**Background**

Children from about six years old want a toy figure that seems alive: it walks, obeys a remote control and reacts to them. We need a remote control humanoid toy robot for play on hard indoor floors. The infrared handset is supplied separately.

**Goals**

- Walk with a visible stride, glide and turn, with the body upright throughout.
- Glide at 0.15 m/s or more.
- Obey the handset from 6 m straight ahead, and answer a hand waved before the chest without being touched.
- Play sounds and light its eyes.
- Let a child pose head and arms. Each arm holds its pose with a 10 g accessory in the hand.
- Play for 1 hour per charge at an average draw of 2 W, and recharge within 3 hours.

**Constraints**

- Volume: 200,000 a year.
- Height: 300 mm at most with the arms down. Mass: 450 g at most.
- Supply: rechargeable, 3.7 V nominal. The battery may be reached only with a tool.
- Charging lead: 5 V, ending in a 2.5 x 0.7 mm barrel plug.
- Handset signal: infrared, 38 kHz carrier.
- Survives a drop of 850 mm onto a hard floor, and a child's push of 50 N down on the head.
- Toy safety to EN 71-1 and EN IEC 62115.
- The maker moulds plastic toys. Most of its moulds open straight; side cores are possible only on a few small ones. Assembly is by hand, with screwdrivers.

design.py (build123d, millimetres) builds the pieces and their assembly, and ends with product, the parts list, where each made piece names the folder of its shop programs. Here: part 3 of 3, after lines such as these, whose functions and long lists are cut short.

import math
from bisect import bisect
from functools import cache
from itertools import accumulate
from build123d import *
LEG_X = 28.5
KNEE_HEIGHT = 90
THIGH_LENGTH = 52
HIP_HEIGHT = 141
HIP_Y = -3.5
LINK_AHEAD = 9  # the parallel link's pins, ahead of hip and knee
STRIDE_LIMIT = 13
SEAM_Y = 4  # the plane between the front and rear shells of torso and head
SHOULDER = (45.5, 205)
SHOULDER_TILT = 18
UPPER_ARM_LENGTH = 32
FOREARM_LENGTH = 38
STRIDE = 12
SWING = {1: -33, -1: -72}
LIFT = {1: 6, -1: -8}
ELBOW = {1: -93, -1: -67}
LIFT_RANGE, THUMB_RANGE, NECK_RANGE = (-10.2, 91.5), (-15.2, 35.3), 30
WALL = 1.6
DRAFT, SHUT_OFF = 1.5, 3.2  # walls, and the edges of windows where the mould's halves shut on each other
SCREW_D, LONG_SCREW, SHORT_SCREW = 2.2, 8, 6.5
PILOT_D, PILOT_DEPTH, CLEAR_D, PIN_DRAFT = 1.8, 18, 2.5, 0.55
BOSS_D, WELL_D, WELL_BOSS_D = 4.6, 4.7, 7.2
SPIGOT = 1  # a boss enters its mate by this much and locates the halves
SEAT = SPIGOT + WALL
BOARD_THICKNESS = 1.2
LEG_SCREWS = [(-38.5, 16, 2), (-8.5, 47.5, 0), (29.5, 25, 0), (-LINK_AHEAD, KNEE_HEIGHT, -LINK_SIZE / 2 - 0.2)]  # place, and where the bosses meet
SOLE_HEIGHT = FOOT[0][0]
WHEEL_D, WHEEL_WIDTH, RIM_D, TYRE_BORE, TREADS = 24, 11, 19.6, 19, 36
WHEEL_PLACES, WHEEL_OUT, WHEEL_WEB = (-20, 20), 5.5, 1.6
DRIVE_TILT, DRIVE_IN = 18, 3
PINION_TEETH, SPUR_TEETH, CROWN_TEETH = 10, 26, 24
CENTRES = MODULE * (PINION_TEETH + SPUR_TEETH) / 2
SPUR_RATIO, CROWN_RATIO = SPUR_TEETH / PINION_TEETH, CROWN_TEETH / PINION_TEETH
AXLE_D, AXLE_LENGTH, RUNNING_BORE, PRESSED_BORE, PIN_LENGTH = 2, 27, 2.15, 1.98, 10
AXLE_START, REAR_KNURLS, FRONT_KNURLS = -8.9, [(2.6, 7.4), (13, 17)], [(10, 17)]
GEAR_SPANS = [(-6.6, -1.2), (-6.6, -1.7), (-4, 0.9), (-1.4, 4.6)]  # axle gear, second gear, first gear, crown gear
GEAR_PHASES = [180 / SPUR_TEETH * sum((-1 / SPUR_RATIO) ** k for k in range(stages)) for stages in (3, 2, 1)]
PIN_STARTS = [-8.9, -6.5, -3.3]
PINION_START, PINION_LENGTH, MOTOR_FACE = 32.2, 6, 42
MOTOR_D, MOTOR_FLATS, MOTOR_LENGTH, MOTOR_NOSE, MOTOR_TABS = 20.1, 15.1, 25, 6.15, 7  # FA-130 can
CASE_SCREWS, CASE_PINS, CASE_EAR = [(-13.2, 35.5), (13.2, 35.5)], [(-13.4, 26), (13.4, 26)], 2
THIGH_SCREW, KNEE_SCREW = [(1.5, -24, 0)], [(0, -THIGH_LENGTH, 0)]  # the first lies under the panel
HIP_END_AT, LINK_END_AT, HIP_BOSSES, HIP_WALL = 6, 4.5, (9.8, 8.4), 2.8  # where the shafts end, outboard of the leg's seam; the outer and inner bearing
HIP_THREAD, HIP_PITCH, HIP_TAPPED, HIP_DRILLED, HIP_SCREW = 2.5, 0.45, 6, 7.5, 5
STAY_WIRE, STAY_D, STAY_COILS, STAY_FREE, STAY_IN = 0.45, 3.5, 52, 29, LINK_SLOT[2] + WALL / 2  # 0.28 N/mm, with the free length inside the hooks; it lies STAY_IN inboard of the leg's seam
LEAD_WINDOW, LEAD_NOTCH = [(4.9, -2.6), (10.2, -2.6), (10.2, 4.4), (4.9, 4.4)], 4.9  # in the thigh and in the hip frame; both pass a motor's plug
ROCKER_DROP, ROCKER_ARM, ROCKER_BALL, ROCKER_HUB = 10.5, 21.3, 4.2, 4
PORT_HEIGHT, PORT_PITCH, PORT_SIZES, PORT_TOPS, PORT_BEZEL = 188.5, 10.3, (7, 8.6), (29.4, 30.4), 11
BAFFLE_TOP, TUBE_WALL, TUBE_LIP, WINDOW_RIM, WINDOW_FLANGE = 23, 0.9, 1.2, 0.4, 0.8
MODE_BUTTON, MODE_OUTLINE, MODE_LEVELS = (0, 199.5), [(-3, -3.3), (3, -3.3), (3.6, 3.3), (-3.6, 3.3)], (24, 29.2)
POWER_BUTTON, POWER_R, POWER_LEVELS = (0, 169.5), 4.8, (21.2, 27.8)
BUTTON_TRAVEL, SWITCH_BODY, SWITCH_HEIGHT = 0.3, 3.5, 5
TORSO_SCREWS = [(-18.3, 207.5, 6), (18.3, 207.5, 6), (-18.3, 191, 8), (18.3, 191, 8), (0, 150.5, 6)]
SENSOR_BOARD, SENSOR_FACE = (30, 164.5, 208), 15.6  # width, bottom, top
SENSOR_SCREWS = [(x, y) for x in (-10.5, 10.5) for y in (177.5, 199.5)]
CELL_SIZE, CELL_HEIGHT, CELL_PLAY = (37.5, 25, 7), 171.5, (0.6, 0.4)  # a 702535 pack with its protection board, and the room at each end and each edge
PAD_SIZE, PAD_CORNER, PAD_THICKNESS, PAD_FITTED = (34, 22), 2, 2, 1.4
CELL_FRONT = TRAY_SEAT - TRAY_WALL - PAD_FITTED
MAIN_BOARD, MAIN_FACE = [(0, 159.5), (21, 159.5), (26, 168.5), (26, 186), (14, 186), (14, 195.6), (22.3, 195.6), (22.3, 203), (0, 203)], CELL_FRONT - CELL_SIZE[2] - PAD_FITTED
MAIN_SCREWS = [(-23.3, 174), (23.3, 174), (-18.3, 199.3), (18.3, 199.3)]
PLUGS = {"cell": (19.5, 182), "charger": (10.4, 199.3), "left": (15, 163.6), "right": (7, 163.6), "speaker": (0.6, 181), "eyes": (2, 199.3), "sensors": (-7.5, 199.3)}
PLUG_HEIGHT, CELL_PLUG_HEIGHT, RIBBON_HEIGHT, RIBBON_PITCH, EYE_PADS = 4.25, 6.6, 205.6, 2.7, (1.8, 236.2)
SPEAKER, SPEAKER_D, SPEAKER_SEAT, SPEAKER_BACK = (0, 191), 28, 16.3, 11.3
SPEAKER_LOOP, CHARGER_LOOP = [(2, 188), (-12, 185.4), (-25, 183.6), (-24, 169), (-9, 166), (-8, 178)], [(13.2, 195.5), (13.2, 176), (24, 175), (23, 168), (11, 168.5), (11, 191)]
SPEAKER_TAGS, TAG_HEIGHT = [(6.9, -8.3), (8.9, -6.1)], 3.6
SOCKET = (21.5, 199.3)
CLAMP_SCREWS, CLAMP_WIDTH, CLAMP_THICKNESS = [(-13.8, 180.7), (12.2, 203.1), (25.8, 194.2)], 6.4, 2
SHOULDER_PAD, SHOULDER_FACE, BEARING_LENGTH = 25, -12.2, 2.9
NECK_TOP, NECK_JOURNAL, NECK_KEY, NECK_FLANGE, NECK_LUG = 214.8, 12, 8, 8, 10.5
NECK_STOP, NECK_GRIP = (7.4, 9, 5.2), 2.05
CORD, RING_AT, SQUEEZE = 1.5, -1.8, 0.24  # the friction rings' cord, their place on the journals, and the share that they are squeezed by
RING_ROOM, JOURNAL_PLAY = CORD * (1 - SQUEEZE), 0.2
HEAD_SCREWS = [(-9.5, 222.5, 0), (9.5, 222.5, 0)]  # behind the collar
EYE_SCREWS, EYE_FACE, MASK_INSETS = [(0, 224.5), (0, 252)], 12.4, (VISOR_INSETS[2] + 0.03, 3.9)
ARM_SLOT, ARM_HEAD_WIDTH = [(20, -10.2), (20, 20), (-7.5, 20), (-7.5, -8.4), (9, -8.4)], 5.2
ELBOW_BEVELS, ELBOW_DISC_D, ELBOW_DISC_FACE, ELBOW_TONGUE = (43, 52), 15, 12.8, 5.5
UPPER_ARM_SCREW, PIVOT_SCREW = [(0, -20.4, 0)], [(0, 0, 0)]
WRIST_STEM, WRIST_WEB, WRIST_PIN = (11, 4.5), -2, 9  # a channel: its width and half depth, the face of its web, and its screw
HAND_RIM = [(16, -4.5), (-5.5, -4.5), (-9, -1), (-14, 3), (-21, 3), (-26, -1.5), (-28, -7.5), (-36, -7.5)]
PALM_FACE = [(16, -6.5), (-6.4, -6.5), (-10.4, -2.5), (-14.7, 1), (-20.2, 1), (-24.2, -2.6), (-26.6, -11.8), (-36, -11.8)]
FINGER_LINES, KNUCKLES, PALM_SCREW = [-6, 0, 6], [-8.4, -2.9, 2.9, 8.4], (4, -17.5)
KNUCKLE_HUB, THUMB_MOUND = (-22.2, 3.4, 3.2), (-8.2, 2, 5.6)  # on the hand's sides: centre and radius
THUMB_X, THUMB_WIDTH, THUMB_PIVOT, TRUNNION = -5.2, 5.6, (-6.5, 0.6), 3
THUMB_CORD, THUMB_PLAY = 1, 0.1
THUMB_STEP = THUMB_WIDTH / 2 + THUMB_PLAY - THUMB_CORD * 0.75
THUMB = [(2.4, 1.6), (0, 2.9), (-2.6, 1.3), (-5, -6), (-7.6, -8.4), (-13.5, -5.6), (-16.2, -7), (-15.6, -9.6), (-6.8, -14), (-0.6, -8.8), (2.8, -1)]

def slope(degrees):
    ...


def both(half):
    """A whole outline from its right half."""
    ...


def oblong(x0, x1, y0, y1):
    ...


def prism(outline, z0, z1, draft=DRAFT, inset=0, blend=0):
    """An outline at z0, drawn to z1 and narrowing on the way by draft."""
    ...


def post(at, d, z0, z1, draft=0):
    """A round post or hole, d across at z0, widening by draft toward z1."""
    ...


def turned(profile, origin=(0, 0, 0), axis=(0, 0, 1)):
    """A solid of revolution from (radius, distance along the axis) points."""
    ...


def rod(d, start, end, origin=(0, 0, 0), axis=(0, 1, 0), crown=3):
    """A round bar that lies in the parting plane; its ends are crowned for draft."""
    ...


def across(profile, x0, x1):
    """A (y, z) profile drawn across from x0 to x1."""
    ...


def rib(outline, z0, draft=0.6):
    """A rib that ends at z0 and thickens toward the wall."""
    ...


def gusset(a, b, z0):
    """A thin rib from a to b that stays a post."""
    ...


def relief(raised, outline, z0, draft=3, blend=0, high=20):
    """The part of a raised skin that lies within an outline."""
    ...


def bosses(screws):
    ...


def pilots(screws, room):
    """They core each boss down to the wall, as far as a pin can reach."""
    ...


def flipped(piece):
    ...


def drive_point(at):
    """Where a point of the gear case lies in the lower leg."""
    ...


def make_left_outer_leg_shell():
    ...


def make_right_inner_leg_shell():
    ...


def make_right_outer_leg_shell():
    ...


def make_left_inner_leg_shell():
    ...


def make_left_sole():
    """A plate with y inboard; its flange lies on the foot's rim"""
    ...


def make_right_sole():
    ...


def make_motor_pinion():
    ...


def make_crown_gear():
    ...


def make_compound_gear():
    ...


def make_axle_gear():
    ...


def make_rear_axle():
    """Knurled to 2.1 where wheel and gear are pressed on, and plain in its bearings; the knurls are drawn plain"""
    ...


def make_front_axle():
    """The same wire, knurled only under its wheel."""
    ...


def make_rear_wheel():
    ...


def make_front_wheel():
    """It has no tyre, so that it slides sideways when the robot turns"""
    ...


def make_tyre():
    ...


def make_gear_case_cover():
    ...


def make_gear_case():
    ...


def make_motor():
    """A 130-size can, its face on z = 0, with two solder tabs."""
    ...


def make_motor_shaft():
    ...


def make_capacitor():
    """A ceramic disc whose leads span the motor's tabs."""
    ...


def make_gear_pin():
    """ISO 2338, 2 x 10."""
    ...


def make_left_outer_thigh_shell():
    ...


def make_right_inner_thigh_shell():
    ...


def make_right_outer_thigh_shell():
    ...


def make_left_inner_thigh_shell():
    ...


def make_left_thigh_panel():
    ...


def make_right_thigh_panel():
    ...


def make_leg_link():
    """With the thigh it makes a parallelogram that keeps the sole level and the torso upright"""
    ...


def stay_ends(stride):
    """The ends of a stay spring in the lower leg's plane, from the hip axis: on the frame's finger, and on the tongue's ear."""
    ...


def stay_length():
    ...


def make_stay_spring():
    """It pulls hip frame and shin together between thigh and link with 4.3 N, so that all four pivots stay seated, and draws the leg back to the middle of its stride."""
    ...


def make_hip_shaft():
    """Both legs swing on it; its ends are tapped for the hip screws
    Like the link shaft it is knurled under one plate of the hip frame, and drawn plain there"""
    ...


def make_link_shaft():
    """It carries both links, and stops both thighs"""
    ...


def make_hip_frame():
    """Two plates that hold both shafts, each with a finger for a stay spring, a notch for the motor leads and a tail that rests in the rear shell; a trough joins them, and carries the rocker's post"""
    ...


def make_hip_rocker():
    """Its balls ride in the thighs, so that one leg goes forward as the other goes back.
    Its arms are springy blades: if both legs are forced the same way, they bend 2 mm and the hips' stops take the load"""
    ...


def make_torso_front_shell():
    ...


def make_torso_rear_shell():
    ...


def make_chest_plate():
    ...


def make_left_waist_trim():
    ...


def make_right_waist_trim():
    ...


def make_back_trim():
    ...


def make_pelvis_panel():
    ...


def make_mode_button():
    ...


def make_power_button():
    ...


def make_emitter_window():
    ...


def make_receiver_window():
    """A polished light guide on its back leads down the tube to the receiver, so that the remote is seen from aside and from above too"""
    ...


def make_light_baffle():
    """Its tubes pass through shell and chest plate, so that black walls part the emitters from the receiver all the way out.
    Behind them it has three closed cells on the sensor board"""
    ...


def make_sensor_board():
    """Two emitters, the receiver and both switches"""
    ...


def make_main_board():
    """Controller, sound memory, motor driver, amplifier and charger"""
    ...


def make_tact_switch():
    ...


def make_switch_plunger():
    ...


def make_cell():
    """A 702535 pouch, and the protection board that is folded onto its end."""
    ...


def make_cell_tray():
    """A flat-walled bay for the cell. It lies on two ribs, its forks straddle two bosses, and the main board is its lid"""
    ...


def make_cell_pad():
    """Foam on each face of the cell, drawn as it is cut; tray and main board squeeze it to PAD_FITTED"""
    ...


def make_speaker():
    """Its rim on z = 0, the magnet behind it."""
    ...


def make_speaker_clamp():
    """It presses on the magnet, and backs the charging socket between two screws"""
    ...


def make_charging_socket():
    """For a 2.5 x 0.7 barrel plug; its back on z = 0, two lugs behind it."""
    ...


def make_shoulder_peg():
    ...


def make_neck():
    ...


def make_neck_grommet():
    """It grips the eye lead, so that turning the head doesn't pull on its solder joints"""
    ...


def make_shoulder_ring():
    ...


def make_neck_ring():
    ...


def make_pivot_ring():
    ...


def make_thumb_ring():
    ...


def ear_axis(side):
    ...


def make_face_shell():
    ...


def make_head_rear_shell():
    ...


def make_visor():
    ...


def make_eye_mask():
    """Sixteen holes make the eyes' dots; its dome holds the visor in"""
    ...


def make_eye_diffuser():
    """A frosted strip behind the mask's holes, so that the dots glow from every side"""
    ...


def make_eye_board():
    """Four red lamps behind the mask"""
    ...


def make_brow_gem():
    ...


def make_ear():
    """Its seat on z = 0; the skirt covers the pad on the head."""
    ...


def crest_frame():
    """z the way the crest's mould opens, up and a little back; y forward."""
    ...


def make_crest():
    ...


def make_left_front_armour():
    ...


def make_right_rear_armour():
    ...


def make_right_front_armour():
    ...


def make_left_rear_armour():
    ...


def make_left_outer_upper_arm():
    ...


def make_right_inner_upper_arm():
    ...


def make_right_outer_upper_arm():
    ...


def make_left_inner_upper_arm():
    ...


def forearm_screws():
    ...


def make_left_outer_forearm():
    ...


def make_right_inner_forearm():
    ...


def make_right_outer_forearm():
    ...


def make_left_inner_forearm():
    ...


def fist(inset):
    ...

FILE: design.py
def under(profile):
    """All that lies on the palm's side of a profile of the hand."""
    return across(profile + [(profile[-1][0], -16), (profile[0][0], -16)], -20, 20)


def trunnions(d):
    return rod(d, THUMB_X - THUMB_WIDTH / 2 - 2, THUMB_X + THUMB_WIDTH / 2 + 2, (0, *THUMB_PIVOT), (1, 0, 0))


def trunnion_cheeks():
    y = THUMB_PIVOT[0]
    return [oblong(THUMB_X + side * (THUMB_WIDTH / 2 + THUMB_PLAY), THUMB_X + side * (THUMB_WIDTH / 2 + 1.7), y - 2.6, y + 2.6) for side in (1, -1)]


def finger_lines(z0, z1):
    return [prism(oblong(x - 0.35, x + 0.35, -36, -26.5), z0, z1, -1) for x in FINGER_LINES]


def side_boss(y, z, r, side, proud):
    """A round boss on the side of the hand; it runs out to the rim, so that it leaves the mould"""
    arc = [(y + r * math.cos(a), z + r * math.sin(a)) for a in (math.radians(10 + 20 * k) for k in range(9))]
    return fist(-proud) & across([*arc, (y - r - 0.5, -10), (y + r + 0.5, -10)], side * 9, side * 20)


@cache
def make_left_hand():
    (wide, half), tip = WRIST_STEM, WRIST_PIN + 4
    flanges = [oblong(side * (wide / 2 - WALL), side * wide / 2, -1.2, tip - 2) for side in (1, -1)]
    screw = [(*PALM_SCREW, HAND_RIM[3][1] + SPIGOT + 1.5)]
    cheeks = [rib(oblong(-14, trunnion_cheeks()[1][0][0], THUMB_PIVOT[0] - 2.6, THUMB_PIVOT[0] + 2.6), THUMB_PIVOT[1] + 0.05), rib(trunnion_cheeks()[0], THUMB_PIVOT[1] + 0.05)]
    slashes = [prism([(x - 1.1, -6.5), (x + 1.1, -6.5), (x + 0.4, -17), (x - 0.4, -17)], 8, 18, -3, blend=0.8) for x in (-5, 0, 5)]
    # Behind the stem a thicker wall, and a rib in line with each flange
    backing = [prism(oblong(-14, 14, -2.35, -1.2), 0.1 - half, 14, -0.6)] + [gusset((x, -1.2), (x, -12), THUMB_PIVOT[1] + 4) for x in ((wide - WALL) / 2, (WALL - wide) / 2)]
    with BuildPart() as hand:
        add(fist(0))
        add([relief(fist(-0.5), oblong(x - 2.3, x + 2.3, -25.5, -20), 7, 4, 1.2) for x in KNUCKLES])
        add([side_boss(*KNUCKLE_HUB, side, 0.7) for side in (1, -1)] + [side_boss(*THUMB_MOUND, -1, 0.9)])
        add([cut - fist(0.45) for cut in finger_lines(-9, 15) + slashes], mode=Mode.SUBTRACT)
        add([fist(WALL) - (bosses(screw) + cheeks + backing), under(HAND_RIM)], mode=Mode.SUBTRACT)
        add(prism(both([(0, -1.2), (wide / 2, -1.2), (wide / 2, tip - 2), (wide / 2 - 2, tip), (0, tip)]), -half, WRIST_WEB, 1))
        add([prism(flange, WRIST_WEB, half, 1, 0.05) for flange in flanges])
        add(pilots(screw, fist(WALL)) + [trunnions(TRUNNION + 0.15), post((0, WRIST_PIN), BOSS_D + 0.15, -half, WRIST_WEB)], mode=Mode.SUBTRACT)
    return hand.part


def thumb_slot():
    return oblong(THUMB_X - THUMB_WIDTH / 2 - THUMB_PLAY, THUMB_X + THUMB_WIDTH / 2 + THUMB_PLAY, -15.2, -2.2)


def palm_grooves():
    return [prism(oblong(x - 0.4, x + 0.4, -36, -25), PALM_FACE[-1][1] + 0.7, -14, -15) for x in FINGER_LINES]


@cache
def make_left_palm():
    with BuildPart() as palm:
        add(fist(0) & under(HAND_RIM))
        add([prism(cheek, THUMB_PIVOT[1] - 0.05, -8, -SHUT_OFF) for cheek in trunnion_cheeks()])
        add(post(PALM_SCREW, 6, HAND_RIM[3][1] + 1.5, HAND_RIM[3][1] - 0.5, 3))
        add(under(PALM_FACE), mode=Mode.SUBTRACT)
        add([prism(thumb_slot(), 4, -9, -0.6), trunnions(TRUNNION + 0.15)], mode=Mode.SUBTRACT)
        add([post(PALM_SCREW, CLEAR_D, 0, 6), post(PALM_SCREW, 4.4, 0, HAND_RIM[3][1] - 0.5)], mode=Mode.SUBTRACT)
        add(palm_grooves() + [cut - fist(0.45) for cut in finger_lines(-13, -5)], mode=Mode.SUBTRACT)
    return palm.part


def make_right_hand():
    return flipped(make_left_hand())


def make_right_palm():
    return flipped(make_left_palm())


def make_thumb():
    """About its pivot, x along the hand and y out of its back; a friction ring lies on the step at its upper trunnion."""
    half = THUMB_WIDTH / 2
    with BuildPart() as thumb:
        for way in (1, -1):
            add(prism(THUMB, 0, way * half, 2, blend=1.4))
            add(prism([(-2.6, -8.3), (-6.9, -12.2), (-13.6, -8.9), (-13.2, -7.6), (-7.3, -10.2), (-4, -7.2)], way * (half - 0.7), way * (half + 0.1), -15, 0.1, 0.5), mode=Mode.SUBTRACT)
            if way > 0:
                add(post((0, 0), 6.6, THUMB_STEP, half + 1, 10), mode=Mode.SUBTRACT)
            add(turned([(0, 0), (TRUNNION / 2, 0), (TRUNNION / 2, way * (half + 1.5)), (TRUNNION / 2 - 0.3, way * (half + 1.8)), (0, way * (half + 1.8))]))
    return thumb.part


# Screws

def pan_screw(shank, head=4.2):
    """A cross-recessed pan head on a shank's profile, its seat on z = 0; a wider head is a washer head."""
    top = [(head / 2, 0), (head / 2, 0.6), (2.1, 0.7)] if head > 4.2 else [(2.1, 0)]
    with BuildPart() as screw:
        add(turned([*shank, *top, (2.1, 1.06), (1.4, 1.83), (0, 1.83)]))
        add([prism(oblong(-x, x, -y, y), 1.83, 0.8, 8) for x, y in ((1.1, 0.28), (0.28, 1.1))], mode=Mode.SUBTRACT)
    return screw.part


def tapping_screw(length, head=4.2):
    return pan_screw([(0, -length), (0.2, -length), (SCREW_D / 2, 1.76 - length), (SCREW_D / 2, 0)], head)


def make_long_screw():
    return tapping_screw(LONG_SCREW)


def make_short_screw():
    return tapping_screw(SHORT_SCREW)


def make_washer_screw():
    return tapping_screw(SHORT_SCREW, 7)


def make_hip_screw():
    r = HIP_THREAD / 2
    return pan_screw([(0, -HIP_SCREW), (r - 0.3, -HIP_SCREW), (r, 0.3 - HIP_SCREW), (r, 0)], 7)



LIMB = Location(Plane.YZ)
SINK = KNEE_HEIGHT + THIGH_LENGTH * math.cos(math.radians(STRIDE)) - HIP_HEIGHT
TORSO = Pos(0, SEAM_Y, SINK) * Location(Plane.XZ)
HIPS = Pos(0, HIP_Y, HIP_HEIGHT + SINK)
ROCKER_ANGLE = math.degrees(math.asin(ROCKER_DROP * slope(STRIDE) / ROCKER_ARM))
ROCKER = HIPS * Pos(0, 0, -ROCKER_DROP) * Rot(0, 0, ROCKER_ANGLE)
NECK = TORSO * Pos(0, NECK_TOP)
SIDES, HANDS = (1, -1), {1: "left", -1: "right"}


def thigh_at(s):
    return HIPS * Pos(s * LEG_X, 0, 0) * Rot(s * STRIDE, 0, 0) * LIMB


def link_at(s):
    return Pos(0, -LINK_AHEAD, 0) * thigh_at(s)


def stay_at(s):
    top, foot = stay_ends(s * STRIDE)
    return HIPS * Pos(s * (LEG_X - STAY_IN), 0, 0) * LIMB * Location(Plane(top, x_dir=(0, 0, 1), z_dir=foot - top))


def leg_at(s):
    return Pos(s * LEG_X, HIP_Y + s * THIGH_LENGTH * math.sin(math.radians(STRIDE)), 0) * LIMB


def sole_at(s):
    return Pos(leg_at(s).position) * Pos(0, 0, SOLE_HEIGHT) * Rot(0, 0, 90)


def drive_at(s):
    """Both legs take the same drive; the right one is turned round, so that its wheel is outboard too."""
    return leg_at(s) * Pos(WHEEL_PLACES[1], WHEEL_D / 2, -s * DRIVE_IN) * Rot(0, 0, DRIVE_TILT) * Rot(0, 90 - 90 * s, 0)


def motor_at(s):
    return drive_at(s) * Pos(0, MOTOR_FACE) * Rot(90, 0, 0) * Rot(0, 0, 180)


def wheel_at(s, k):
    return leg_at(s) * Pos(WHEEL_PLACES[k], WHEEL_D / 2, s * WHEEL_OUT)

def shoulder_at(s):
    return Pos(s * SHOULDER[0], SEAM_Y, SHOULDER[1] + SINK) * Rot(0, -s * SHOULDER_TILT, 0) * Rot(SWING[s], 0, 0)


def armour_at(s):
    return shoulder_at(s) * Location(Plane((0, 0, 0), x_dir=(0, 0, -1), z_dir=(0, -s, 0)))


def peg_at(s):
    return armour_at(s) * Pos(0, SHOULDER_FACE) * Rot(0, 90 - 90 * s, 0)


def upper_arm_at(s):
    return shoulder_at(s) * Rot(0, -s * LIFT[s], 0) * LIMB


def forearm_at(s):
    return upper_arm_at(s) * Pos(0, -UPPER_ARM_LENGTH) * Rot(0, 0, ELBOW[s])


def hand_at(s):
    return forearm_at(s) * Pos(0, -FOREARM_LENGTH)


def thumb_at(s):
    return hand_at(s) * Location(Plane((THUMB_X, THUMB_PIVOT[0], s * THUMB_PIVOT[1]), x_dir=(0, 1, 0), z_dir=(s, 0, 0)))


def ear_at(s):
    origin, axis = ear_axis(s)
    return TORSO * Location(Plane(origin, x_dir=(0, 0, 1), z_dir=axis))


def screw_at(frame, at, z, way):
    """A screw whose head seats z from the seam, on that side of it."""
    return frame * Pos(at[0], at[1], way * z) * Rot(90 - 90 * way, 0, 0)


def joining(frame, screws, way):
    return [screw_at(frame, s, SEAT - s[2], way) for s in screws]


def behind(places, z):
    return [screw_at(TORSO, p, -z, -1) for p in places]


def long_screws():
    """The places of the screws, by what they close."""
    groups = {"torso": joining(TORSO, TORSO_SCREWS, -1), "head": joining(TORSO, HEAD_SCREWS, -1), "eyes": behind(EYE_SCREWS, EYE_FACE - BOARD_THICKNESS)}
    for s in SIDES:
        groups["case", s] = [screw_at(drive_at(s), p, SEAT, 1) for p in CASE_SCREWS]
        groups["leg", s] = joining(leg_at(s), LEG_SCREWS, -s)
        groups["thigh", s] = joining(thigh_at(s), THIGH_SCREW, s)
        groups["knee", s] = joining(thigh_at(s), KNEE_SCREW, -s)
        groups["armour", s] = joining(armour_at(s), PIVOT_SCREW, -s)
        groups["upper arm", s] = joining(upper_arm_at(s), UPPER_ARM_SCREW, -s)
        groups["forearm", s] = joining(forearm_at(s), forearm_screws(), -s)
    return groups


def short_screws():
    groups = {"sensors": behind(SENSOR_SCREWS, SENSOR_FACE - BOARD_THICKNESS), "main": behind(MAIN_SCREWS, MAIN_FACE - BOARD_THICKNESS)}
    groups["clamp"] = [screw_at(TORSO, p, CLAMP_THICKNESS - SPEAKER_BACK, 1) for p in CLAMP_SCREWS]
    return groups | {("palm", s): [screw_at(hand_at(s), PALM_SCREW, 0.5 - HAND_RIM[3][1], -s)] for s in SIDES}


def washer_screws():
    return {"rocker": [screw_at(HIPS, (0, 0), ROCKER_DROP + ROCKER_HUB / 2 + 0.15, -1)]}


def every(groups):
    return [place for group in groups.values() for place in group]


def fixings(*keys):
    """The copies that close these groups."""
    kinds = {"Long screw": long_screws(), "Short screw": short_screws(), "Washer screw": washer_screws()}
    return [f"{kind}-{n}" for kind, groups in kinds.items() for n, key in enumerate((key for key in groups for _ in groups[key]), 1) if key in keys]


def spot(frame, at=(0, 0, 0)):
    return [round(v, 4) for v in (frame * Pos(*at)).position]


def heading(frame, way=(0, 0, 1)):
    return [round(v, 6) + 0 for v in (frame * Pos(*way)).position - frame.position]


# Leads

def corners(link, frame, *points):
    return [(link, Vector(spot(frame, p))) for p in points]


def wire(d, colour, *legs):
    """A core that runs straight from corner to corner, and round each at 3.3 diameters."""
    route = [corner for leg in legs for corner in leg]
    ways = [(b - a).normalized() for (_, a), (_, b) in zip(route, route[1:])]
    through = [(*route[0], ways[0])]
    for (link, p), a, b in zip(route[1:], ways, ways[1:]):
        ease = 3.3 * d * slope(a.get_angle(b) / 2)
        through += [(link, p - a * ease, a), (link, p + b * ease, b)]
    through.append((*route[-1], ways[-1]))
    return {"d": d, "finish": f"{colour} plastic", "through": [[link, [round(v, 3) for v in p], [round(v, 4) for v in way]] for link, p, way in through]}


def plug(name, k, behind, pitch=1, high=PLUG_HEIGHT):
    """Pin k of a plug on the main board, and the corner behind it."""
    x, y = PLUGS[name]
    return corners("torso", TORSO, (x + k * pitch, y, -behind), (x + k * pitch, y, MAIN_FACE - BOARD_THICKNESS - high))


def motor_wire(s, k, colour):
    """From the motor's tab behind the knee boss, up the thigh, through its window and the hip frame's notch to the main board"""
    hand, tab, w, x, y = HANDS[s], MOTOR_FACE + MOTOR_LENGTH + 3.5, -s * DRIVE_IN, LEG_X - 3.5, LEAD_NOTCH + 1.3 + k
    shin = [(*drive_point((2 * k * MOTOR_TABS, tab + rise)), w) for rise in (0, 7 if k < 0 else 1.5)]
    shin += [(5.1, 84.6 if k < 0 else 87.5, k * s * 1.2), (4.9, 91.5, k * s)]
    thigh = [(1.6 + k * 0.2, -43, k * s), (4.6 + k, -33, -s * 2), (6.4 + k, -24, -s * 3.5), (7.2 + k, -14, s * (x - LEG_X))]
    hips = [(s * x, y, -5), (s * x, y, 0.9), (s * 9, y, 0.9), (s * 9, y, 12.5)]
    lane = [(s * 9 + k, 155.5, -7.1)] if s > 0 else [(PLUGS[hand][0] + k - 3, 157, -7.1)]
    return wire(0.9, colour, corners(f"{hand} shin", leg_at(s), *shin), corners(f"{hand} thigh", thigh_at(s), *thigh), corners("torso", HIPS, *hips), corners("torso", TORSO, *lane), plug(hand, k, 7.6))


def service_loop(start, loop, name, k):
    """A core from the rear shell, folded flat behind the main board and long enough for the shell to lie beside the torso"""
    depth = 7.4 + 0.9 * k
    return corners("torso", TORSO, *start, *[(x, y, -depth) for x, y in loop]), plug(name, k, depth, 2)


def leads():
    pair, cell_end, cell_z = ((-0.5, "black"), (0.5, "red")), CELL_SIZE[0] / 2, CELL_FRONT - CELL_SIZE[2] / 2
    cores = [motor_wire(s, k, colour) for s in SIDES for k, colour in pair]
    for k, colour in ((-1, "white"), (0, "black"), (1, "red")):
        y = PLUGS["cell"][1] - 1.5 - 1.3 * k
        cores.append(wire(1.1, colour, corners("torso", TORSO, (cell_end, y, cell_z), (29.5, y, cell_z), (29.5, y, -10.4)), plug("cell", k, 10.4, 2, CELL_PLUG_HEIGHT)))
    for (k, colour), (x, y) in zip(pair, SPEAKER_TAGS):
        cores.append(wire(0.8, colour, *service_loop([(SPEAKER[0] + x, SPEAKER[1] + y, z) for z in (TAG_HEIGHT - SPEAKER_SEAT, -7.4 - 0.9 * k)], SPEAKER_LOOP, "speaker", k)))
        cores.append(wire(0.8, colour, *service_loop([(SOCKET[0], SOCKET[1] + 2 * k, z) for z in (3 - SPEAKER_BACK, -4.8)], CHARGER_LOOP, "charger", k)))
        head = [(2 * k * EYE_PADS[0], EYE_PADS[1], z) for z in (EYE_FACE - BOARD_THICKNESS, 7)] + [(k, EYE_PADS[1], 0), (k, NECK_TOP + 6, 0.2)]
        cores.append(wire(0.8, colour, corners("head", TORSO, *head), corners("torso", TORSO, (k, 207.5, 0), (PLUGS["eyes"][0] + k, 204.4, -7.1)), plug("eyes", k, 7.1)))
    for k in range(-3, 4):
        x = PLUGS["sensors"][0] + k
        start = [(k * RIBBON_PITCH, RIBBON_HEIGHT, z) for z in (SENSOR_FACE - BOARD_THICKNESS, 12.5)]
        cores.append(wire(0.8, "red" if k == 3 else "grey", corners("torso", TORSO, *start, (x, RIBBON_HEIGHT, 2), (x, RIBBON_HEIGHT, -7.1)), plug("sensors", k, 7.1)))
    return cores


if __name__ == "__main__":
    sole_left, sole_right = make_left_sole(), make_right_sole()
    case, cover, motor, shaft, capacitor = make_gear_case(), make_gear_case_cover(), make_motor(), make_motor_shaft(), make_capacitor()
    pinion, crown, compound, axle_gear, pin = make_motor_pinion(), make_crown_gear(), make_compound_gear(), make_axle_gear(), make_gear_pin()
    front_axle, front_wheel, rear_axle, rear_wheel, tyre, link = make_front_axle(), make_front_wheel(), make_rear_axle(), make_rear_wheel(), make_tyre(), make_leg_link()
    peg, shoulder_ring, pivot_ring, thumb, ear = make_shoulder_peg(), make_shoulder_ring(), make_pivot_ring(), make_thumb(), make_ear()
    emitter_window, switch, plunger, pad, thumb_ring = make_emitter_window(), make_tact_switch(), make_switch_plunger(), make_cell_pad(), make_thumb_ring()
    long_screw, short_screw, washer_screw, hip_screw, stay = make_long_screw(), make_short_screw(), make_washer_screw(), make_hip_screw(), make_stay_spring()
    ring_seat = Pos(0, RING_AT) * Rot(90, 0, 0)

    assembly = Compound(children=[
        leg_at(1) * make_left_outer_leg_shell(),  # Left outer leg shell-1
        leg_at(1) * make_left_inner_leg_shell(),  # Left inner leg shell-1
        leg_at(-1) * make_right_outer_leg_shell(),  # Right outer leg shell-1
        leg_at(-1) * make_right_inner_leg_shell(),  # Right inner leg shell-1
        sole_at(1) * sole_left,  # Left sole-1
        sole_at(-1) * sole_right,  # Right sole-1
        *[drive_at(s) * case for s in SIDES],  # Gear case
        *[drive_at(s) * cover for s in SIDES],  # Gear case cover
        *[motor_at(s) * motor for s in SIDES],  # Motor
        *[motor_at(s) * shaft for s in SIDES],  # Motor shaft
        *[motor_at(s) * Pos(0, 0, -MOTOR_LENGTH - 2.8) * capacitor for s in SIDES],  # Motor capacitor
        *[motor_at(s) * Pos(0, 0, MOTOR_FACE - PINION_START - PINION_LENGTH) * Rot(0, 0, 180 / PINION_TEETH) * pinion for s in SIDES],  # Motor pinion
        *[drive_at(s) * Pos(0, 3 * CENTRES) * crown for s in SIDES],  # Crown gear
        *[drive_at(s) * Pos(0, k * CENTRES, GEAR_SPANS[k][1]) * Rot(0, 0, GEAR_PHASES[k]) * compound for s in SIDES for k in (1, 2)],  # Compound gear
        *[drive_at(s) * Rot(0, 0, GEAR_PHASES[0]) * axle_gear for s in SIDES],  # Axle gear
        *[drive_at(s) * Pos(0, k * CENTRES, z) * pin for s in SIDES for k, z in enumerate(PIN_STARTS, 1)],  # Gear pin
        *[wheel_at(s, 0) * Pos(0, 0, -AXLE_LENGTH / 2) * front_axle for s in SIDES],  # Front axle
        *[wheel_at(s, 0) * front_wheel for s in SIDES],  # Front wheel
        *[drive_at(s) * Pos(0, 0, AXLE_START) * rear_axle for s in SIDES],  # Rear axle
        *[wheel_at(s, 1) * rear_wheel for s in SIDES],  # Rear wheel
        *[wheel_at(s, 1) * tyre for s in SIDES],  # Tyre
        thigh_at(1) * make_left_outer_thigh_shell(),  # Left outer thigh shell-1
        thigh_at(1) * make_left_inner_thigh_shell(),  # Left inner thigh shell-1
        thigh_at(-1) * make_right_outer_thigh_shell(),  # Right outer thigh shell-1
        thigh_at(-1) * make_right_inner_thigh_shell(),  # Right inner thigh shell-1
        thigh_at(1) * make_left_thigh_panel(),  # Left thigh panel-1
        thigh_at(-1) * make_right_thigh_panel(),  # Right thigh panel-1
        *[link_at(s) * link for s in SIDES],  # Leg link
        *[stay_at(s) * stay for s in SIDES],  # Stay spring
        HIPS * make_hip_frame(),  # Hip frame-1
        HIPS * Rot(0, 90, 0) * make_hip_shaft(),  # Hip shaft-1
        HIPS * Pos(0, -LINK_AHEAD, 0) * Rot(0, 90, 0) * make_link_shaft(),  # Link shaft-1
        *[screw_at(thigh_at(s), (0, 0), HIP_END_AT, s) * hip_screw for s in SIDES],  # Hip screw
        ROCKER * make_hip_rocker(),  # Hip rocker-1
        TORSO * make_torso_front_shell(),  # Torso front shell-1
        TORSO * make_torso_rear_shell(),  # Torso rear shell-1
        TORSO * make_chest_plate(),  # Chest plate-1
        TORSO * make_pelvis_panel(),  # Pelvis panel-1
        TORSO * make_left_waist_trim(),  # Left waist trim-1
        TORSO * make_right_waist_trim(),  # Right waist trim-1
        TORSO * make_back_trim(),  # Back trim-1
        TORSO * make_mode_button(),  # Mode button-1
        TORSO * make_power_button(),  # Power button-1
        *[TORSO * Pos(s * PORT_PITCH, PORT_HEIGHT, PORT_TOPS[0] - TUBE_LIP) * emitter_window for s in SIDES],  # Emitter window
        TORSO * Pos(0, PORT_HEIGHT, PORT_TOPS[1] - TUBE_LIP) * make_receiver_window(),  # Receiver window-1
        TORSO * make_light_baffle(),  # Light baffle-1
        TORSO * Pos(0, 0, SENSOR_FACE - BOARD_THICKNESS) * make_sensor_board(),  # Sensor board-1
        *[TORSO * Pos(*at, SENSOR_FACE) * switch for at in (MODE_BUTTON, POWER_BUTTON)],  # Tact switch
        *[TORSO * Pos(*at, SENSOR_FACE) * plunger for at in (MODE_BUTTON, POWER_BUTTON)],  # Switch plunger
        TORSO * Pos(0, CELL_HEIGHT, CELL_FRONT) * make_cell(),  # Cell-1
        *[TORSO * Pos(0, CELL_HEIGHT, z) * pad for z in (MAIN_FACE, CELL_FRONT + PAD_FITTED - PAD_THICKNESS)],  # Cell pad
        TORSO * make_cell_tray(),  # Cell tray-1
        TORSO * Pos(0, 0, MAIN_FACE) * Rot(0, 180, 0) * make_main_board(),  # Main board-1
        TORSO * Pos(*SPEAKER, -SPEAKER_SEAT) * make_speaker(),  # Speaker-1
        TORSO * make_speaker_clamp(),  # Speaker clamp-1
        TORSO * Pos(*SOCKET, -SPEAKER_BACK) * Rot(180, 0, 0) * make_charging_socket(),  # Charging socket-1
        NECK * make_neck(),  # Neck-1
        NECK * ring_seat * make_neck_ring(),  # Neck ring-1
        NECK * Pos(0, NECK_GRIP + 1.5) * make_neck_grommet(),  # Neck grommet-1
        TORSO * make_face_shell(),  # Face shell-1
        TORSO * make_head_rear_shell(),  # Head rear shell-1
        TORSO * make_visor(),  # Visor-1
        TORSO * make_eye_mask(),  # Eye mask-1
        TORSO * make_eye_diffuser(),  # Eye diffuser-1
        TORSO * Pos(0, 0, EYE_FACE - BOARD_THICKNESS) * make_eye_board(),  # Eye board-1
        TORSO * make_brow_gem(),  # Brow gem-1
        TORSO * crest_frame() * make_crest(),  # Crest-1
        *[ear_at(s) * ear for s in SIDES],  # Ear
        *[peg_at(s) * peg for s in SIDES],  # Shoulder peg
        *[peg_at(s) * ring_seat * shoulder_ring for s in SIDES],  # Shoulder ring
        armour_at(1) * make_left_front_armour(),  # Left front armour-1
        armour_at(1) * make_left_rear_armour(),  # Left rear armour-1
        armour_at(-1) * make_right_front_armour(),  # Right front armour-1
        armour_at(-1) * make_right_rear_armour(),  # Right rear armour-1
        *[frame * Pos(0, 0, s * (z + RING_ROOM / 2)) * pivot_ring for s in SIDES for frame, z in ((armour_at(s), ARM_HEAD_WIDTH), (forearm_at(s), ELBOW_TONGUE))],  # Pivot ring
        upper_arm_at(1) * make_left_outer_upper_arm(),  # Left outer upper arm-1
        upper_arm_at(1) * make_left_inner_upper_arm(),  # Left inner upper arm-1
        upper_arm_at(-1) * make_right_outer_upper_arm(),  # Right outer upper arm-1
        upper_arm_at(-1) * make_right_inner_upper_arm(),  # Right inner upper arm-1
        forearm_at(1) * make_left_outer_forearm(),  # Left outer forearm-1
        forearm_at(1) * make_left_inner_forearm(),  # Left inner forearm-1
        forearm_at(-1) * make_right_outer_forearm(),  # Right outer forearm-1
        forearm_at(-1) * make_right_inner_forearm(),  # Right inner forearm-1
        hand_at(1) * make_left_hand(),  # Left hand-1
        hand_at(-1) * make_right_hand(),  # Right hand-1
        hand_at(1) * make_left_palm(),  # Left palm-1
        hand_at(-1) * make_right_palm(),  # Right palm-1
        *[thumb_at(s) * thumb for s in SIDES],  # Thumb
        *[thumb_at(s) * Pos(0, 0, THUMB_STEP + THUMB_CORD * 0.375) * thumb_ring for s in SIDES],  # Thumb ring
        *[place * long_screw for place in every(long_screws())],  # Long screw
        *[place * short_screw for place in every(short_screws())],  # Short screw
        *[place * washer_screw for place in every(washer_screws())],  # Washer screw
    ])

    def handed(*names):
        return [f"{hand} {name}" for name in names for hand in ("Left", "Right")]

    def made(names, material, finish):
        return {name: {"folder": name.lower().replace(" ", "_"), "material": material, "finish": finish} for name in names}

    halves = [f"{half} {link}" for link in ("leg shell", "thigh shell", "upper arm", "forearm") for half in ("outer", "inner")]
    motor_name = "brushed DC motor, 130 size, 3.7 V, 8500 rpm, knurled shaft"
    switch_name = "tact switch 6 x 6 x 5, 12 V 50 mA"
    pieces = {
        **made(handed(*halves, "sole", "hand") + ["Torso front shell", "Torso rear shell", "Face shell", "Head rear shell", "Neck"], "ABS", "white plastic"),
        **made(handed("thigh panel", "waist trim", "front armour", "rear armour", "palm") + ["Back trim", "Mode button", "Power button", "Crest", "Brow gem", "Ear", "Thumb"], "ABS", "#d8150f plastic"),
        **made(["Chest plate", "Pelvis panel"], "ABS", "#a3a9ad plastic"),
        **made(["Rear wheel", "Light baffle", "Eye mask", "Speaker clamp", "Cell tray"], "ABS", "black plastic"),
        **made(["Gear case", "Gear case cover", "Front wheel"], "acetal (POM)", "black plastic"),
        **made(["Motor pinion", "Crown gear", "Compound gear", "Axle gear", "Leg link", "Hip frame", "Hip rocker", "Shoulder peg"], "acetal (POM)", "#f0eee4 plastic"),
        **made(["Visor", "Emitter window", "Receiver window"], "PC", "#17171a smoked clear plastic"),
        **made(["Eye diffuser"], "PC", "#ff2814 translucent plastic"),
        **made(["Tyre"], "TPE", "black rubber"),
        **made(["Cell pad"], "foam", "black foam"),
        **made(["Front axle", "Rear axle"], "cold-heading steel C10C", "nickel steel"),
        **made(["Hip shaft", "Link shaft"], "bolt steel 23MnB4", "zinc steel"),
        **made(["Stay spring"], "spring steel", "steel"),
        **made(["Main board", "Sensor board", "Eye board"], "FR4", "green"),
        "Motor": {"bought": motor_name, "finish": "zinc steel", "material": "steel", "grams": 16},
        "Motor shaft": {"bought": motor_name, "finish": "steel", "material": "steel", "grams": 0.8},
        "Motor capacitor": {"bought": "ceramic disc capacitor 100 nF 50 V", "finish": "#c8843c plastic", "material": "ceramic", "grams": 0.1},
        "Gear pin": {"bought": "ISO2338 2x10"},
        "Tact switch": {"bought": switch_name, "finish": "black plastic", "material": "PA6", "grams": 0.2},
        "Switch plunger": {"bought": switch_name, "finish": "black plastic", "material": "PA6", "grams": 0.05},
        "Cell": {"bought": "lithium polymer battery 702535, 3.7 V 0.6 Ah, with protection circuit and NTC thermistor", "finish": "aluminium", "material": "aluminium", "grams": 14},
        "Speaker": {"bought": "speaker 28 mm, 8 ohm 0.5 W", "finish": "zinc steel", "material": "steel", "grams": 6},
        "Charging socket": {"bought": "DC socket 2.5 x 0.7, 5 V 1 A", "finish": "black plastic", "material": "PA6", "grams": 0.5},
        "Neck grommet": {"bought": "cable grommet sleeve 5 x 1.9 x 5", "finish": "black rubber", "material": "rubber", "grams": 0.1},
        "Thumb ring": {"bought": "ORING 3x1"},
        "Neck ring": {"bought": "ORING 9.5x1.5"},
        "Shoulder ring": {"bought": "ORING 6.5x1.5"},
        "Pivot ring": {"bought": "ORING 5x1.5"},
        "Long screw": {"bought": "TAPPING 2.2x8"},
        "Short screw": {"bought": "TAPPING 2.2x6.5"},
        "Hip screw": {"bought": "washer-head screw M2.5 x 5, head 7, with locking patch", "finish": "zinc steel", "material": "steel", "grams": 0.4, "threads": [{"male": True, "d": HIP_THREAD, "pitch": HIP_PITCH, "from": [0, 0, 0], "to": [0, 0, -HIP_SCREW]}]},
        "Washer screw": {"bought": "washer-head tapping screw 2.2 x 6.5, head 7", "finish": "zinc steel", "material": "steel", "grams": 0.4, "threads": [{"male": True, "d": SCREW_D, "pitch": -1, "from": [0, 0, 0], "to": [0, 0, -SHORT_SCREW]}]},
    }

    pieces["Hip shaft"]["threads"] = [{"male": False, "d": HIP_THREAD, "pitch": HIP_PITCH, "from": [0, 0, s * (LEG_X + HIP_END_AT)], "to": [0, 0, s * (LEG_X + HIP_END_AT - HIP_TAPPED)]} for s in SIDES]

    bodies, joins, joints, stops, loops, couples, drives, springs, limbs, hanging = {}, [], [], [], [], [], [], [], {}, {}

    def hinge(name, on, moves, frame, axis=(0, 0, 1), at=(0, 0, 0), **more):
        joints.append({"name": name, "type": "hinge", "on": on, "moves": moves, "at": spot(frame, at), "axis": heading(frame, axis), **more})

    def posed(name, on, moves, frame, axis, limits, pose, meets, or_else=None, **more):
        """A joint that is set by hand, with a stop at each end."""
        ends = [round(limit - pose, 2) for limit in limits]
        hinge(name, on, moves, frame, axis, range=ends, **more)
        stops.extend({"joint": name, "at": end, "between": meets} for end, meets in zip(ends, (meets, or_else or meets)))

    def put(copies, way=None, travel=40):
        copies = copies if isinstance(copies, list) else [copies]
        return {"put": copies, "from": way, "travel": travel} if way else {"put": copies}

    def group(name, *steps):
        return {"group": name, "steps": list(steps)}

    BACK, FRONT, UP, DOWN = [0, 1, 0], [0, -1, 0], [0, 0, 1], [0, 0, -1]
    stride = [-STRIDE_LIMIT - STRIDE, STRIDE_LIMIT - STRIDE]
    ball_creep = ROCKER_DROP * (1 / math.cos(math.radians(STRIDE)) - 1), ROCKER_ARM * (1 - math.cos(math.radians(ROCKER_ANGLE)))  # down and out of its slot
    for s in SIDES:
        hand, n = HANDS[s], 1 if s > 0 else 2
        own = lambda name: f"{hand.title()} {name}-1"
        one = lambda name: f"{name}-{n}"
        two = lambda name: [f"{name}-{2 * n - 1}", f"{name}-{2 * n}"]
        shin, thigh, shoulder, upper_arm, forearm = [f"{hand} {link}" for link in ("shin", "thigh", "shoulder", "upper arm", "forearm")]
        pins, rings = [f"Gear pin-{3 * n - k}" for k in (2, 1, 0)], two("Pivot ring")
        axles, wheels = [[one(f"{end} {name}") for end in ("Front", "Rear")] for name in ("axle", "wheel")]
        out, inward = [s, 0, 0], [-s, 0, 0]

        bodies[shin] = [own("outer leg shell"), own("inner leg shell"), own("sole"), *map(one, ("Gear case", "Gear case cover", "Motor", "Motor capacitor")), *pins, *fixings(("case", s), ("leg", s))]
        bodies[thigh] = [own("outer thigh shell"), own("inner thigh shell"), own("thigh panel"), *fixings(("thigh", s), ("knee", s))]
        bodies[f"{hand} link"] = [one("Leg link")]
        upper, lower = (("hip", "torso", thigh, (0, 0, 0)), ("knee", thigh, shin, (0, -THIGH_LENGTH, 0)))
        for (name, above, beneath, at), ends in zip((lower, upper) if s > 0 else (upper, lower), (stride, [-end for end in stride[::-1]])[::s]):
            hinge(f"{hand} {name}", *(beneath, above)[::s], thigh_at(s), at=at, range=ends)
        stops += [{"joint": f"{hand} knee", "at": end, "between": [own("outer thigh shell"), own("outer leg shell")]} for end in stride]
        stops += [{"joint": f"{hand} hip", "at": -end, "between": [own("inner thigh shell"), "Link shaft-1"]} for end in stride]
        hinge(f"{hand} link", "torso", f"{hand} link", link_at(s), range=stride if s > 0 else [-end for end in stride[::-1]])
        loops.append({"between": [f"{hand} link", shin], "at": spot(link_at(s), (0, -THIGH_LENGTH, 0)), "axis": [1, 0, 0]})
        springs.append({"copy": one("Stay spring"), "from": ["torso", spot(stay_at(s))], "to": [shin, spot(stay_at(s), (0, 0, stay_length()))]})
        loops.append({"between": [thigh, "rocker"], "type": "slot", "at": spot(ROCKER, (s * ROCKER_ARM, 0, 0)), "axis": [1, 0, 0], "along": heading(thigh_at(s), Vector(0, -ball_creep[0], -s * ball_creep[1]).normalized())})

        # Foot drive; gears and pins run in silicone grease, which is not listed
        bodies[f"{hand} front wheel"] = [axles[0], wheels[0]]
        hinge(f"{hand} front wheel", shin, f"{hand} front wheel", wheel_at(s, 0))
        train = {"rear wheel": [one("Axle gear"), axles[1], wheels[1], one("Tyre")], "second gear": two("Compound gear")[:1], "first gear": two("Compound gear")[1:], "crown gear": [one("Crown gear")], "rotor": [one("Motor pinion"), one("Motor shaft")]}
        stages = list(train)
        for k, stage in enumerate(stages):
            bodies[f"{hand} {stage}"] = train[stage]
            frame, axis, at = (motor_at(s), (0, 0, s), (0, 0, 0)) if stage == "rotor" else (drive_at(s), (0, 0, s), (0, k * CENTRES, 0))
            hinge(f"{hand} {stage}", shin, f"{hand} {stage}", frame, axis, at)
            if k:
                couples.append({"follows": f"{hand} {stage}", "drive": f"{hand} {stages[k - 1]}", "ratio": CROWN_RATIO if stage == "rotor" else -SPUR_RATIO, "between": [train[stage][0], train[stages[k - 1]][0]]})
        drives.append({"joint": f"{hand} rear wheel", "by": [one("Motor"), one("Motor shaft")], "rated": 0.02, "peak": 0.04, "speed": 970})  # the peak is at the driver's current limit
        joins += [[one("Motor pinion"), one("Motor shaft"), "press"], [one("Axle gear"), axles[1], "press"], [one("Motor capacitor"), one("Motor"), "solder"], [own("thigh panel"), own("outer thigh shell"), "glue"]]
        joins += [[wheel, axle, "press"] for wheel, axle in zip(wheels, axles)]
        joins.append([one("Tyre"), wheels[1], "press"])  # stretched over the rim, and drawn at its moulded size

        # Arm
        bodies[shoulder] = [own("front armour"), own("rear armour"), one("Shoulder peg"), one("Shoulder ring"), rings[0], *fixings(("armour", s))]
        bodies[upper_arm] = [own("outer upper arm"), own("inner upper arm"), *fixings(("upper arm", s))]
        bodies[forearm] = [own("outer forearm"), own("inner forearm"), own("hand"), own("palm"), rings[1], *fixings(("forearm", s), ("palm", s))]
        bodies[f"{hand} thumb"] = [one("Thumb"), one("Thumb ring")]
        clear = {f"{hand} lift": 15 - LIFT[s], f"{hand} elbow": -20 - ELBOW[s]}
        hinge(f"{hand} swing", "torso", shoulder, shoulder_at(s), (1, 0, 0), holds_by=[one("Shoulder ring"), "Torso front shell-1"], after=clear)
        posed(f"{hand} lift", shoulder, upper_arm, shoulder_at(s), (0, -s, 0), LIFT_RANGE, LIFT[s], *[[own(f"{half} upper arm"), own("front armour")] for half in ("inner", "outer")], holds_by=[rings[0], own("outer upper arm")])
        posed(f"{hand} elbow", upper_arm, forearm, forearm_at(s), (0, 0, 1), (-sum(ELBOW_BEVELS), 0), ELBOW[s], [own("outer forearm"), own("outer upper arm")], holds_by=[rings[1], own("outer upper arm")])
        posed(f"{hand} thumb", forearm, f"{hand} thumb", thumb_at(s), (0, 0, 1), THUMB_RANGE, 0, [one("Thumb"), own("palm")], holds_by=[one("Thumb ring"), own("palm")])

        # Order of assembly of this leg and this arm
        along, lateral, front = heading(motor_at(s)), heading(forearm_at(s), (0, 0, s)), heading(armour_at(s), (0, 0, s))
        medial, rear = [-v for v in lateral], [-v for v in front]
        limbs[s] = [
            group(f"{hand} motor", put([one("Motor"), one("Motor shaft")]), put(one("Motor pinion"), along, 10), put(one("Motor capacitor"), [-v for v in along], 8)),
            group(f"{hand} axle", put(axles[1]), put(one("Axle gear"), inward, 15)),
            group(f"{hand} wheel", put(wheels[1]), put(one("Tyre"), out, 14)),
            group(f"{hand} idler", put(axles[0]), put(wheels[0], out, 18)),
            group(f"{hand} drive", put(one("Gear case")), put(pins, out, 20), put(f"@{hand} axle", out, 25), *[put(gear, out, 25) for gear in two("Compound gear")], put(f"@{hand} motor", out, 25), put(one("Crown gear"), out, 20),
                  put(one("Gear case cover"), out, 25), put(fixings(("case", s)), out, 20), put(f"@{hand} wheel", out, 20)),
            group(f"{hand} leg", put(own("outer leg shell")), put([f"@{hand} drive", f"@{hand} idler", own("sole")], inward, 50), put(one("Leg link"), inward, 20), put(own("inner leg shell"), inward), put(fixings(("leg", s)), inward)),
            group(f"{hand} thumb", put(one("Thumb")), put(one("Thumb ring"), heading(thumb_at(s)), 6)),
            group(f"{hand} palm", put(own("palm")), {"put": [f"@{hand} thumb"], "path": [heading(hand_at(s), (0, y, s * z)) for y, z in ((0, 4.5), (7.2, 1.7), (1.6, 4), (0, 12))]}),
            group(f"{hand} hand", put(own("hand")), put(f"@{hand} palm", medial), put(fixings(("palm", s)), medial)),
            group(f"{hand} upper arm", put(own("outer upper arm")), put(own("inner upper arm"), medial), put(fixings(("upper arm", s)), medial)),
            group(f"{hand} peg", put(one("Shoulder peg")), put(one("Shoulder ring"), heading(peg_at(s), (0, 1, 0)), 10)),
            group(f"{hand} elbow", put(own("outer forearm")), put(rings[1], medial), put(f"@{hand} upper arm", medial), put(f"@{hand} hand", medial), put(own("inner forearm"), medial), put(fixings(("forearm", s)), medial)),
            group(f"{hand} arm", put(f"@{hand} elbow"), put(rings[0], front), put(own("front armour"), front), put(f"@{hand} peg", rear), put(own("rear armour"), rear), put(fixings(("armour", s)), rear)),
        ]
        # The thigh stays open until the link is on its shaft, the spring is hooked in and the motor's plug has gone through the window
        hanging[s] = [
            *[put(copy, out) for copy in (own("inner thigh shell"), one("Stay spring"), f"@{hand} leg", own("outer thigh shell"), [one("Hip screw"), *fixings(("thigh", s))])],
            put(fixings(("knee", s)), inward), put(own("thigh panel"), out),
        ]

    trims = {"Chest plate-1": FRONT, "Pelvis panel-1": FRONT, "Left waist trim-1": FRONT, "Right waist trim-1": FRONT, "Back trim-1": BACK}
    windows, ears, pads, shafts = ["Emitter window-1", "Emitter window-2", "Receiver window-1"], ["Ear-1", "Ear-2"], ["Cell pad-1", "Cell pad-2"], ["Hip shaft-1", "Link shaft-1"]
    bodies["torso"] = ["Torso front shell-1", "Torso rear shell-1", "Hip frame-1", *shafts, *trims, *windows, "Light baffle-1", "Sensor board-1", "Tact switch-1", "Tact switch-2", "Cell-1", *pads, "Cell tray-1", "Main board-1", "Speaker-1", "Speaker clamp-1", "Charging socket-1",
                       "Hip screw-1", "Hip screw-2", "Stay spring-1", "Stay spring-2", *fixings("torso", "sensors", "main", "clamp", "rocker")]
    bodies["rocker"] = ["Hip rocker-1"]
    bodies["head"] = ["Face shell-1", "Head rear shell-1", "Neck-1", "Neck ring-1", "Neck grommet-1", "Visor-1", "Eye mask-1", "Eye diffuser-1", "Eye board-1", "Brow gem-1", "Crest-1", *ears, *fixings("head", "eyes")]
    hinge("rocker", "torso", "rocker", ROCKER, range=[-2 * ROCKER_ANGLE - 0.5, 0.5])
    posed("neck", "torso", "head", NECK, (0, 1, 0), (-NECK_RANGE, NECK_RANGE), 0, ["Neck-1", "Torso front shell-1"], holds_by=["Neck ring-1", "Torso front shell-1"])
    for n, (name, at) in enumerate((("mode", MODE_BUTTON), ("power", POWER_BUTTON)), 1):
        bodies[f"{name} button"] = [f"{name.title()} button-1", f"Switch plunger-{n}"]
        joints.append({"name": f"{name} button", "type": "slide", "on": "torso", "moves": f"{name} button", "at": spot(TORSO, (*at, SENSOR_FACE + SWITCH_HEIGHT)), "axis": BACK, "range": [0, BUTTON_TRAVEL]})
        stops += [{"joint": f"{name} button", "at": end, "between": [f"Switch plunger-{n}", f"Tact switch-{n}"]} for end in (0, BUTTON_TRAVEL)]
        joins.append([f"Tact switch-{n}", "Sensor board-1", "solder"])
    joins += [[shaft, "Hip frame-1", "press"] for shaft in shafts]
    joins += [[plate, "Torso front shell-1" if way == FRONT else "Torso rear shell-1", "glue"] for plate, way in trims.items()]
    # Crest and ears lie across the head's seam, and are cemented to the face shell alone, so that the head can be opened.
    joins += [[accent, "Face shell-1", "glue"] for accent in ("Brow gem-1", "Crest-1", *ears)] + [[foam, "Cell-1", "glue"] for foam in pads] + [["Neck grommet-1", "Neck-1", "press"]]
    joins += [[cap, "Light baffle-1", "glue"] for cap in windows] + [["Light baffle-1", "Sensor board-1", "glue"], ["Eye diffuser-1", "Eye mask-1", "glue"]]

    product = {
        "name": "Smart Bot walking and gliding toy robot",
        "yearly": 200000,

        "pieces": pieces, "bodies": bodies, "joins": joins, "joints": joints, "stops": stops, "loops": loops, "couples": couples, "drives": drives, "springs": springs,
        "rolls": {"along": FRONT, "wheels": [[f"{HANDS[s]} {end} wheel", f"{tread}-{n}"] for n, s in enumerate(SIDES, 1) for end, tread in (("front", "Front wheel"), ("rear", "Tyre"))]},
        "tools": [{"on": f"{HANDS[s].title()} hand-1", "at": spot(hand_at(s), (0, -22, -s * 4)), "payload_kg": 0.01} for s in SIDES],
        # Rails: the cell gives 3.7 V and up to 2 A, through a resetting fuse against shorts, to motor driver, amplifier and eyes; a regulator makes 3.0 V, 60 mA, for controller, memory and sensors;
        #   the socket takes 5 V, 0.3 A, for the charger, which watches the cell's thermistor on the white core.
        # Motors: one bridge of a DRV8847 each (1 A, with dead time, braking and a thermal cut-out), on two 28 AWG cores through knee and hip. There is no encoder.
        #   The driver chops a motor at 0.5 A, so that a stalled one takes under 1 W; the controller reads each shunt, and so sees the stall.
        #   The controller must ramp them over 0.2 s, or the robot would rock onto its heels.
        # Sensor board: a seven-way ribbon for a switched 3.0 V, ground, both emitters, the receiver and both buttons.
        #   The power button is the stop: it resets the controller, whatever its program does, and driver, amplifier and sensors then fall asleep.
        #   The controller's program and the remote handset are no part of this design
        # Eyes: two cores through the neck, switched by a transistor. Speaker: two cores from the amplifier.
        # Each kind of lead has a plug of its own size: motors 2 ways, speaker 3, eyes 4, charger 5, sensors 7 (JST SH), and the cell a JST PH.
        # Each lead ends in that keyed plug on the main board, and a bead of hot melt ties its soldered end down; neither is drawn
        "cables": leads(),
        "order": [
            *limbs[1], *limbs[-1],
            group("legs", put("Hip frame-1"), put(shafts, [1, 0, 0], 60), put("Hip rocker-1", DOWN), put(fixings("rocker"), DOWN), *hanging[-1], *hanging[1]),
            group("neck", put("Neck-1"), put("Neck ring-1", UP, 10), put("Neck grommet-1", UP, 10)),
            group("mask", put("Eye mask-1"), put("Eye diffuser-1", BACK, 15)),
            group("head", put("Face shell-1"), *[put(copy, BACK) for copy in ("Visor-1", "@mask", "Eye board-1", fixings("eyes"), "@neck", "Head rear shell-1", fixings("head"))],
                  put("Crest-1", UP, 30), put("Brow gem-1", FRONT, 10), *[put(copy, heading(ear_at(s)), 10) for copy, s in zip(ears, SIDES)]),
            group("baffle", put("Light baffle-1"), put(windows, BACK, 18)),
            group("sensors", put("Sensor board-1"), *[put([f"Tact switch-{n}", f"Switch plunger-{n}"], FRONT, 10) for n in (1, 2)], put("@baffle", FRONT, 12)),
            group("back", put("Torso rear shell-1"), *[put(copy, FRONT) for copy in ("Speaker-1", "Charging socket-1", "Speaker clamp-1", fixings("clamp"))]),
            group("cell", put("Cell-1"), put(pads[0], BACK, 10), put(pads[1], FRONT, 10)),
            put("Torso front shell-1"),
            *[put(copy, BACK) for copy in (["Mode button-1", "Power button-1"], "@sensors", fixings("sensors"), "Cell tray-1", "@cell", "Main board-1", fixings("main"))],
            *[put(plate, FRONT, 20) for plate, way in trims.items() if way == FRONT],
            *[{**put(f"@{HANDS[s]} arm", BACK, 110), "turn": {"at": spot(shoulder_at(s)), "axis": heading(shoulder_at(s), (1, 0, 0)), "angle": -SWING[s]}} for s in SIDES],
            *[put(unit, BACK, 110) for unit in ("@legs", "@head")],
            *[put(copy, BACK) for copy in ("@back", fixings("torso"), "Back trim-1")],
        ],
        "show": [
            {"move": {"neck": 25, "right elbow": 45, "left elbow": 60, "left lift": 55, "right lift": 65, "left swing": -50, "right swing": 40, "left thumb": 15, "right thumb": 15}, "seconds": 1.3},
            {"light": True, "move": {"left knee": -2 * STRIDE, "roll": 22}, "seconds": 0.8},
            {"move": {"left knee": 0, "roll": 65}, "seconds": 0.8},
            {"move": {"left knee": -STRIDE, "roll": 200}, "seconds": 1.2},
            {"move": {"left knee": 0, "roll": 120}, "seconds": 0.9},
            {"move": {"neck": 0, **{f"{hand} {joint}": 0 for hand in HANDS.values() for joint in ("swing", "lift", "elbow", "thumb")}}, "seconds": 1.2},
        ],
        "spec": {"grams": 360, "size": [None, None, 262], "volts": 3.7, "watts": 2, "run_hours": 1, "use": "toy", "drop_mm": 850},
    }
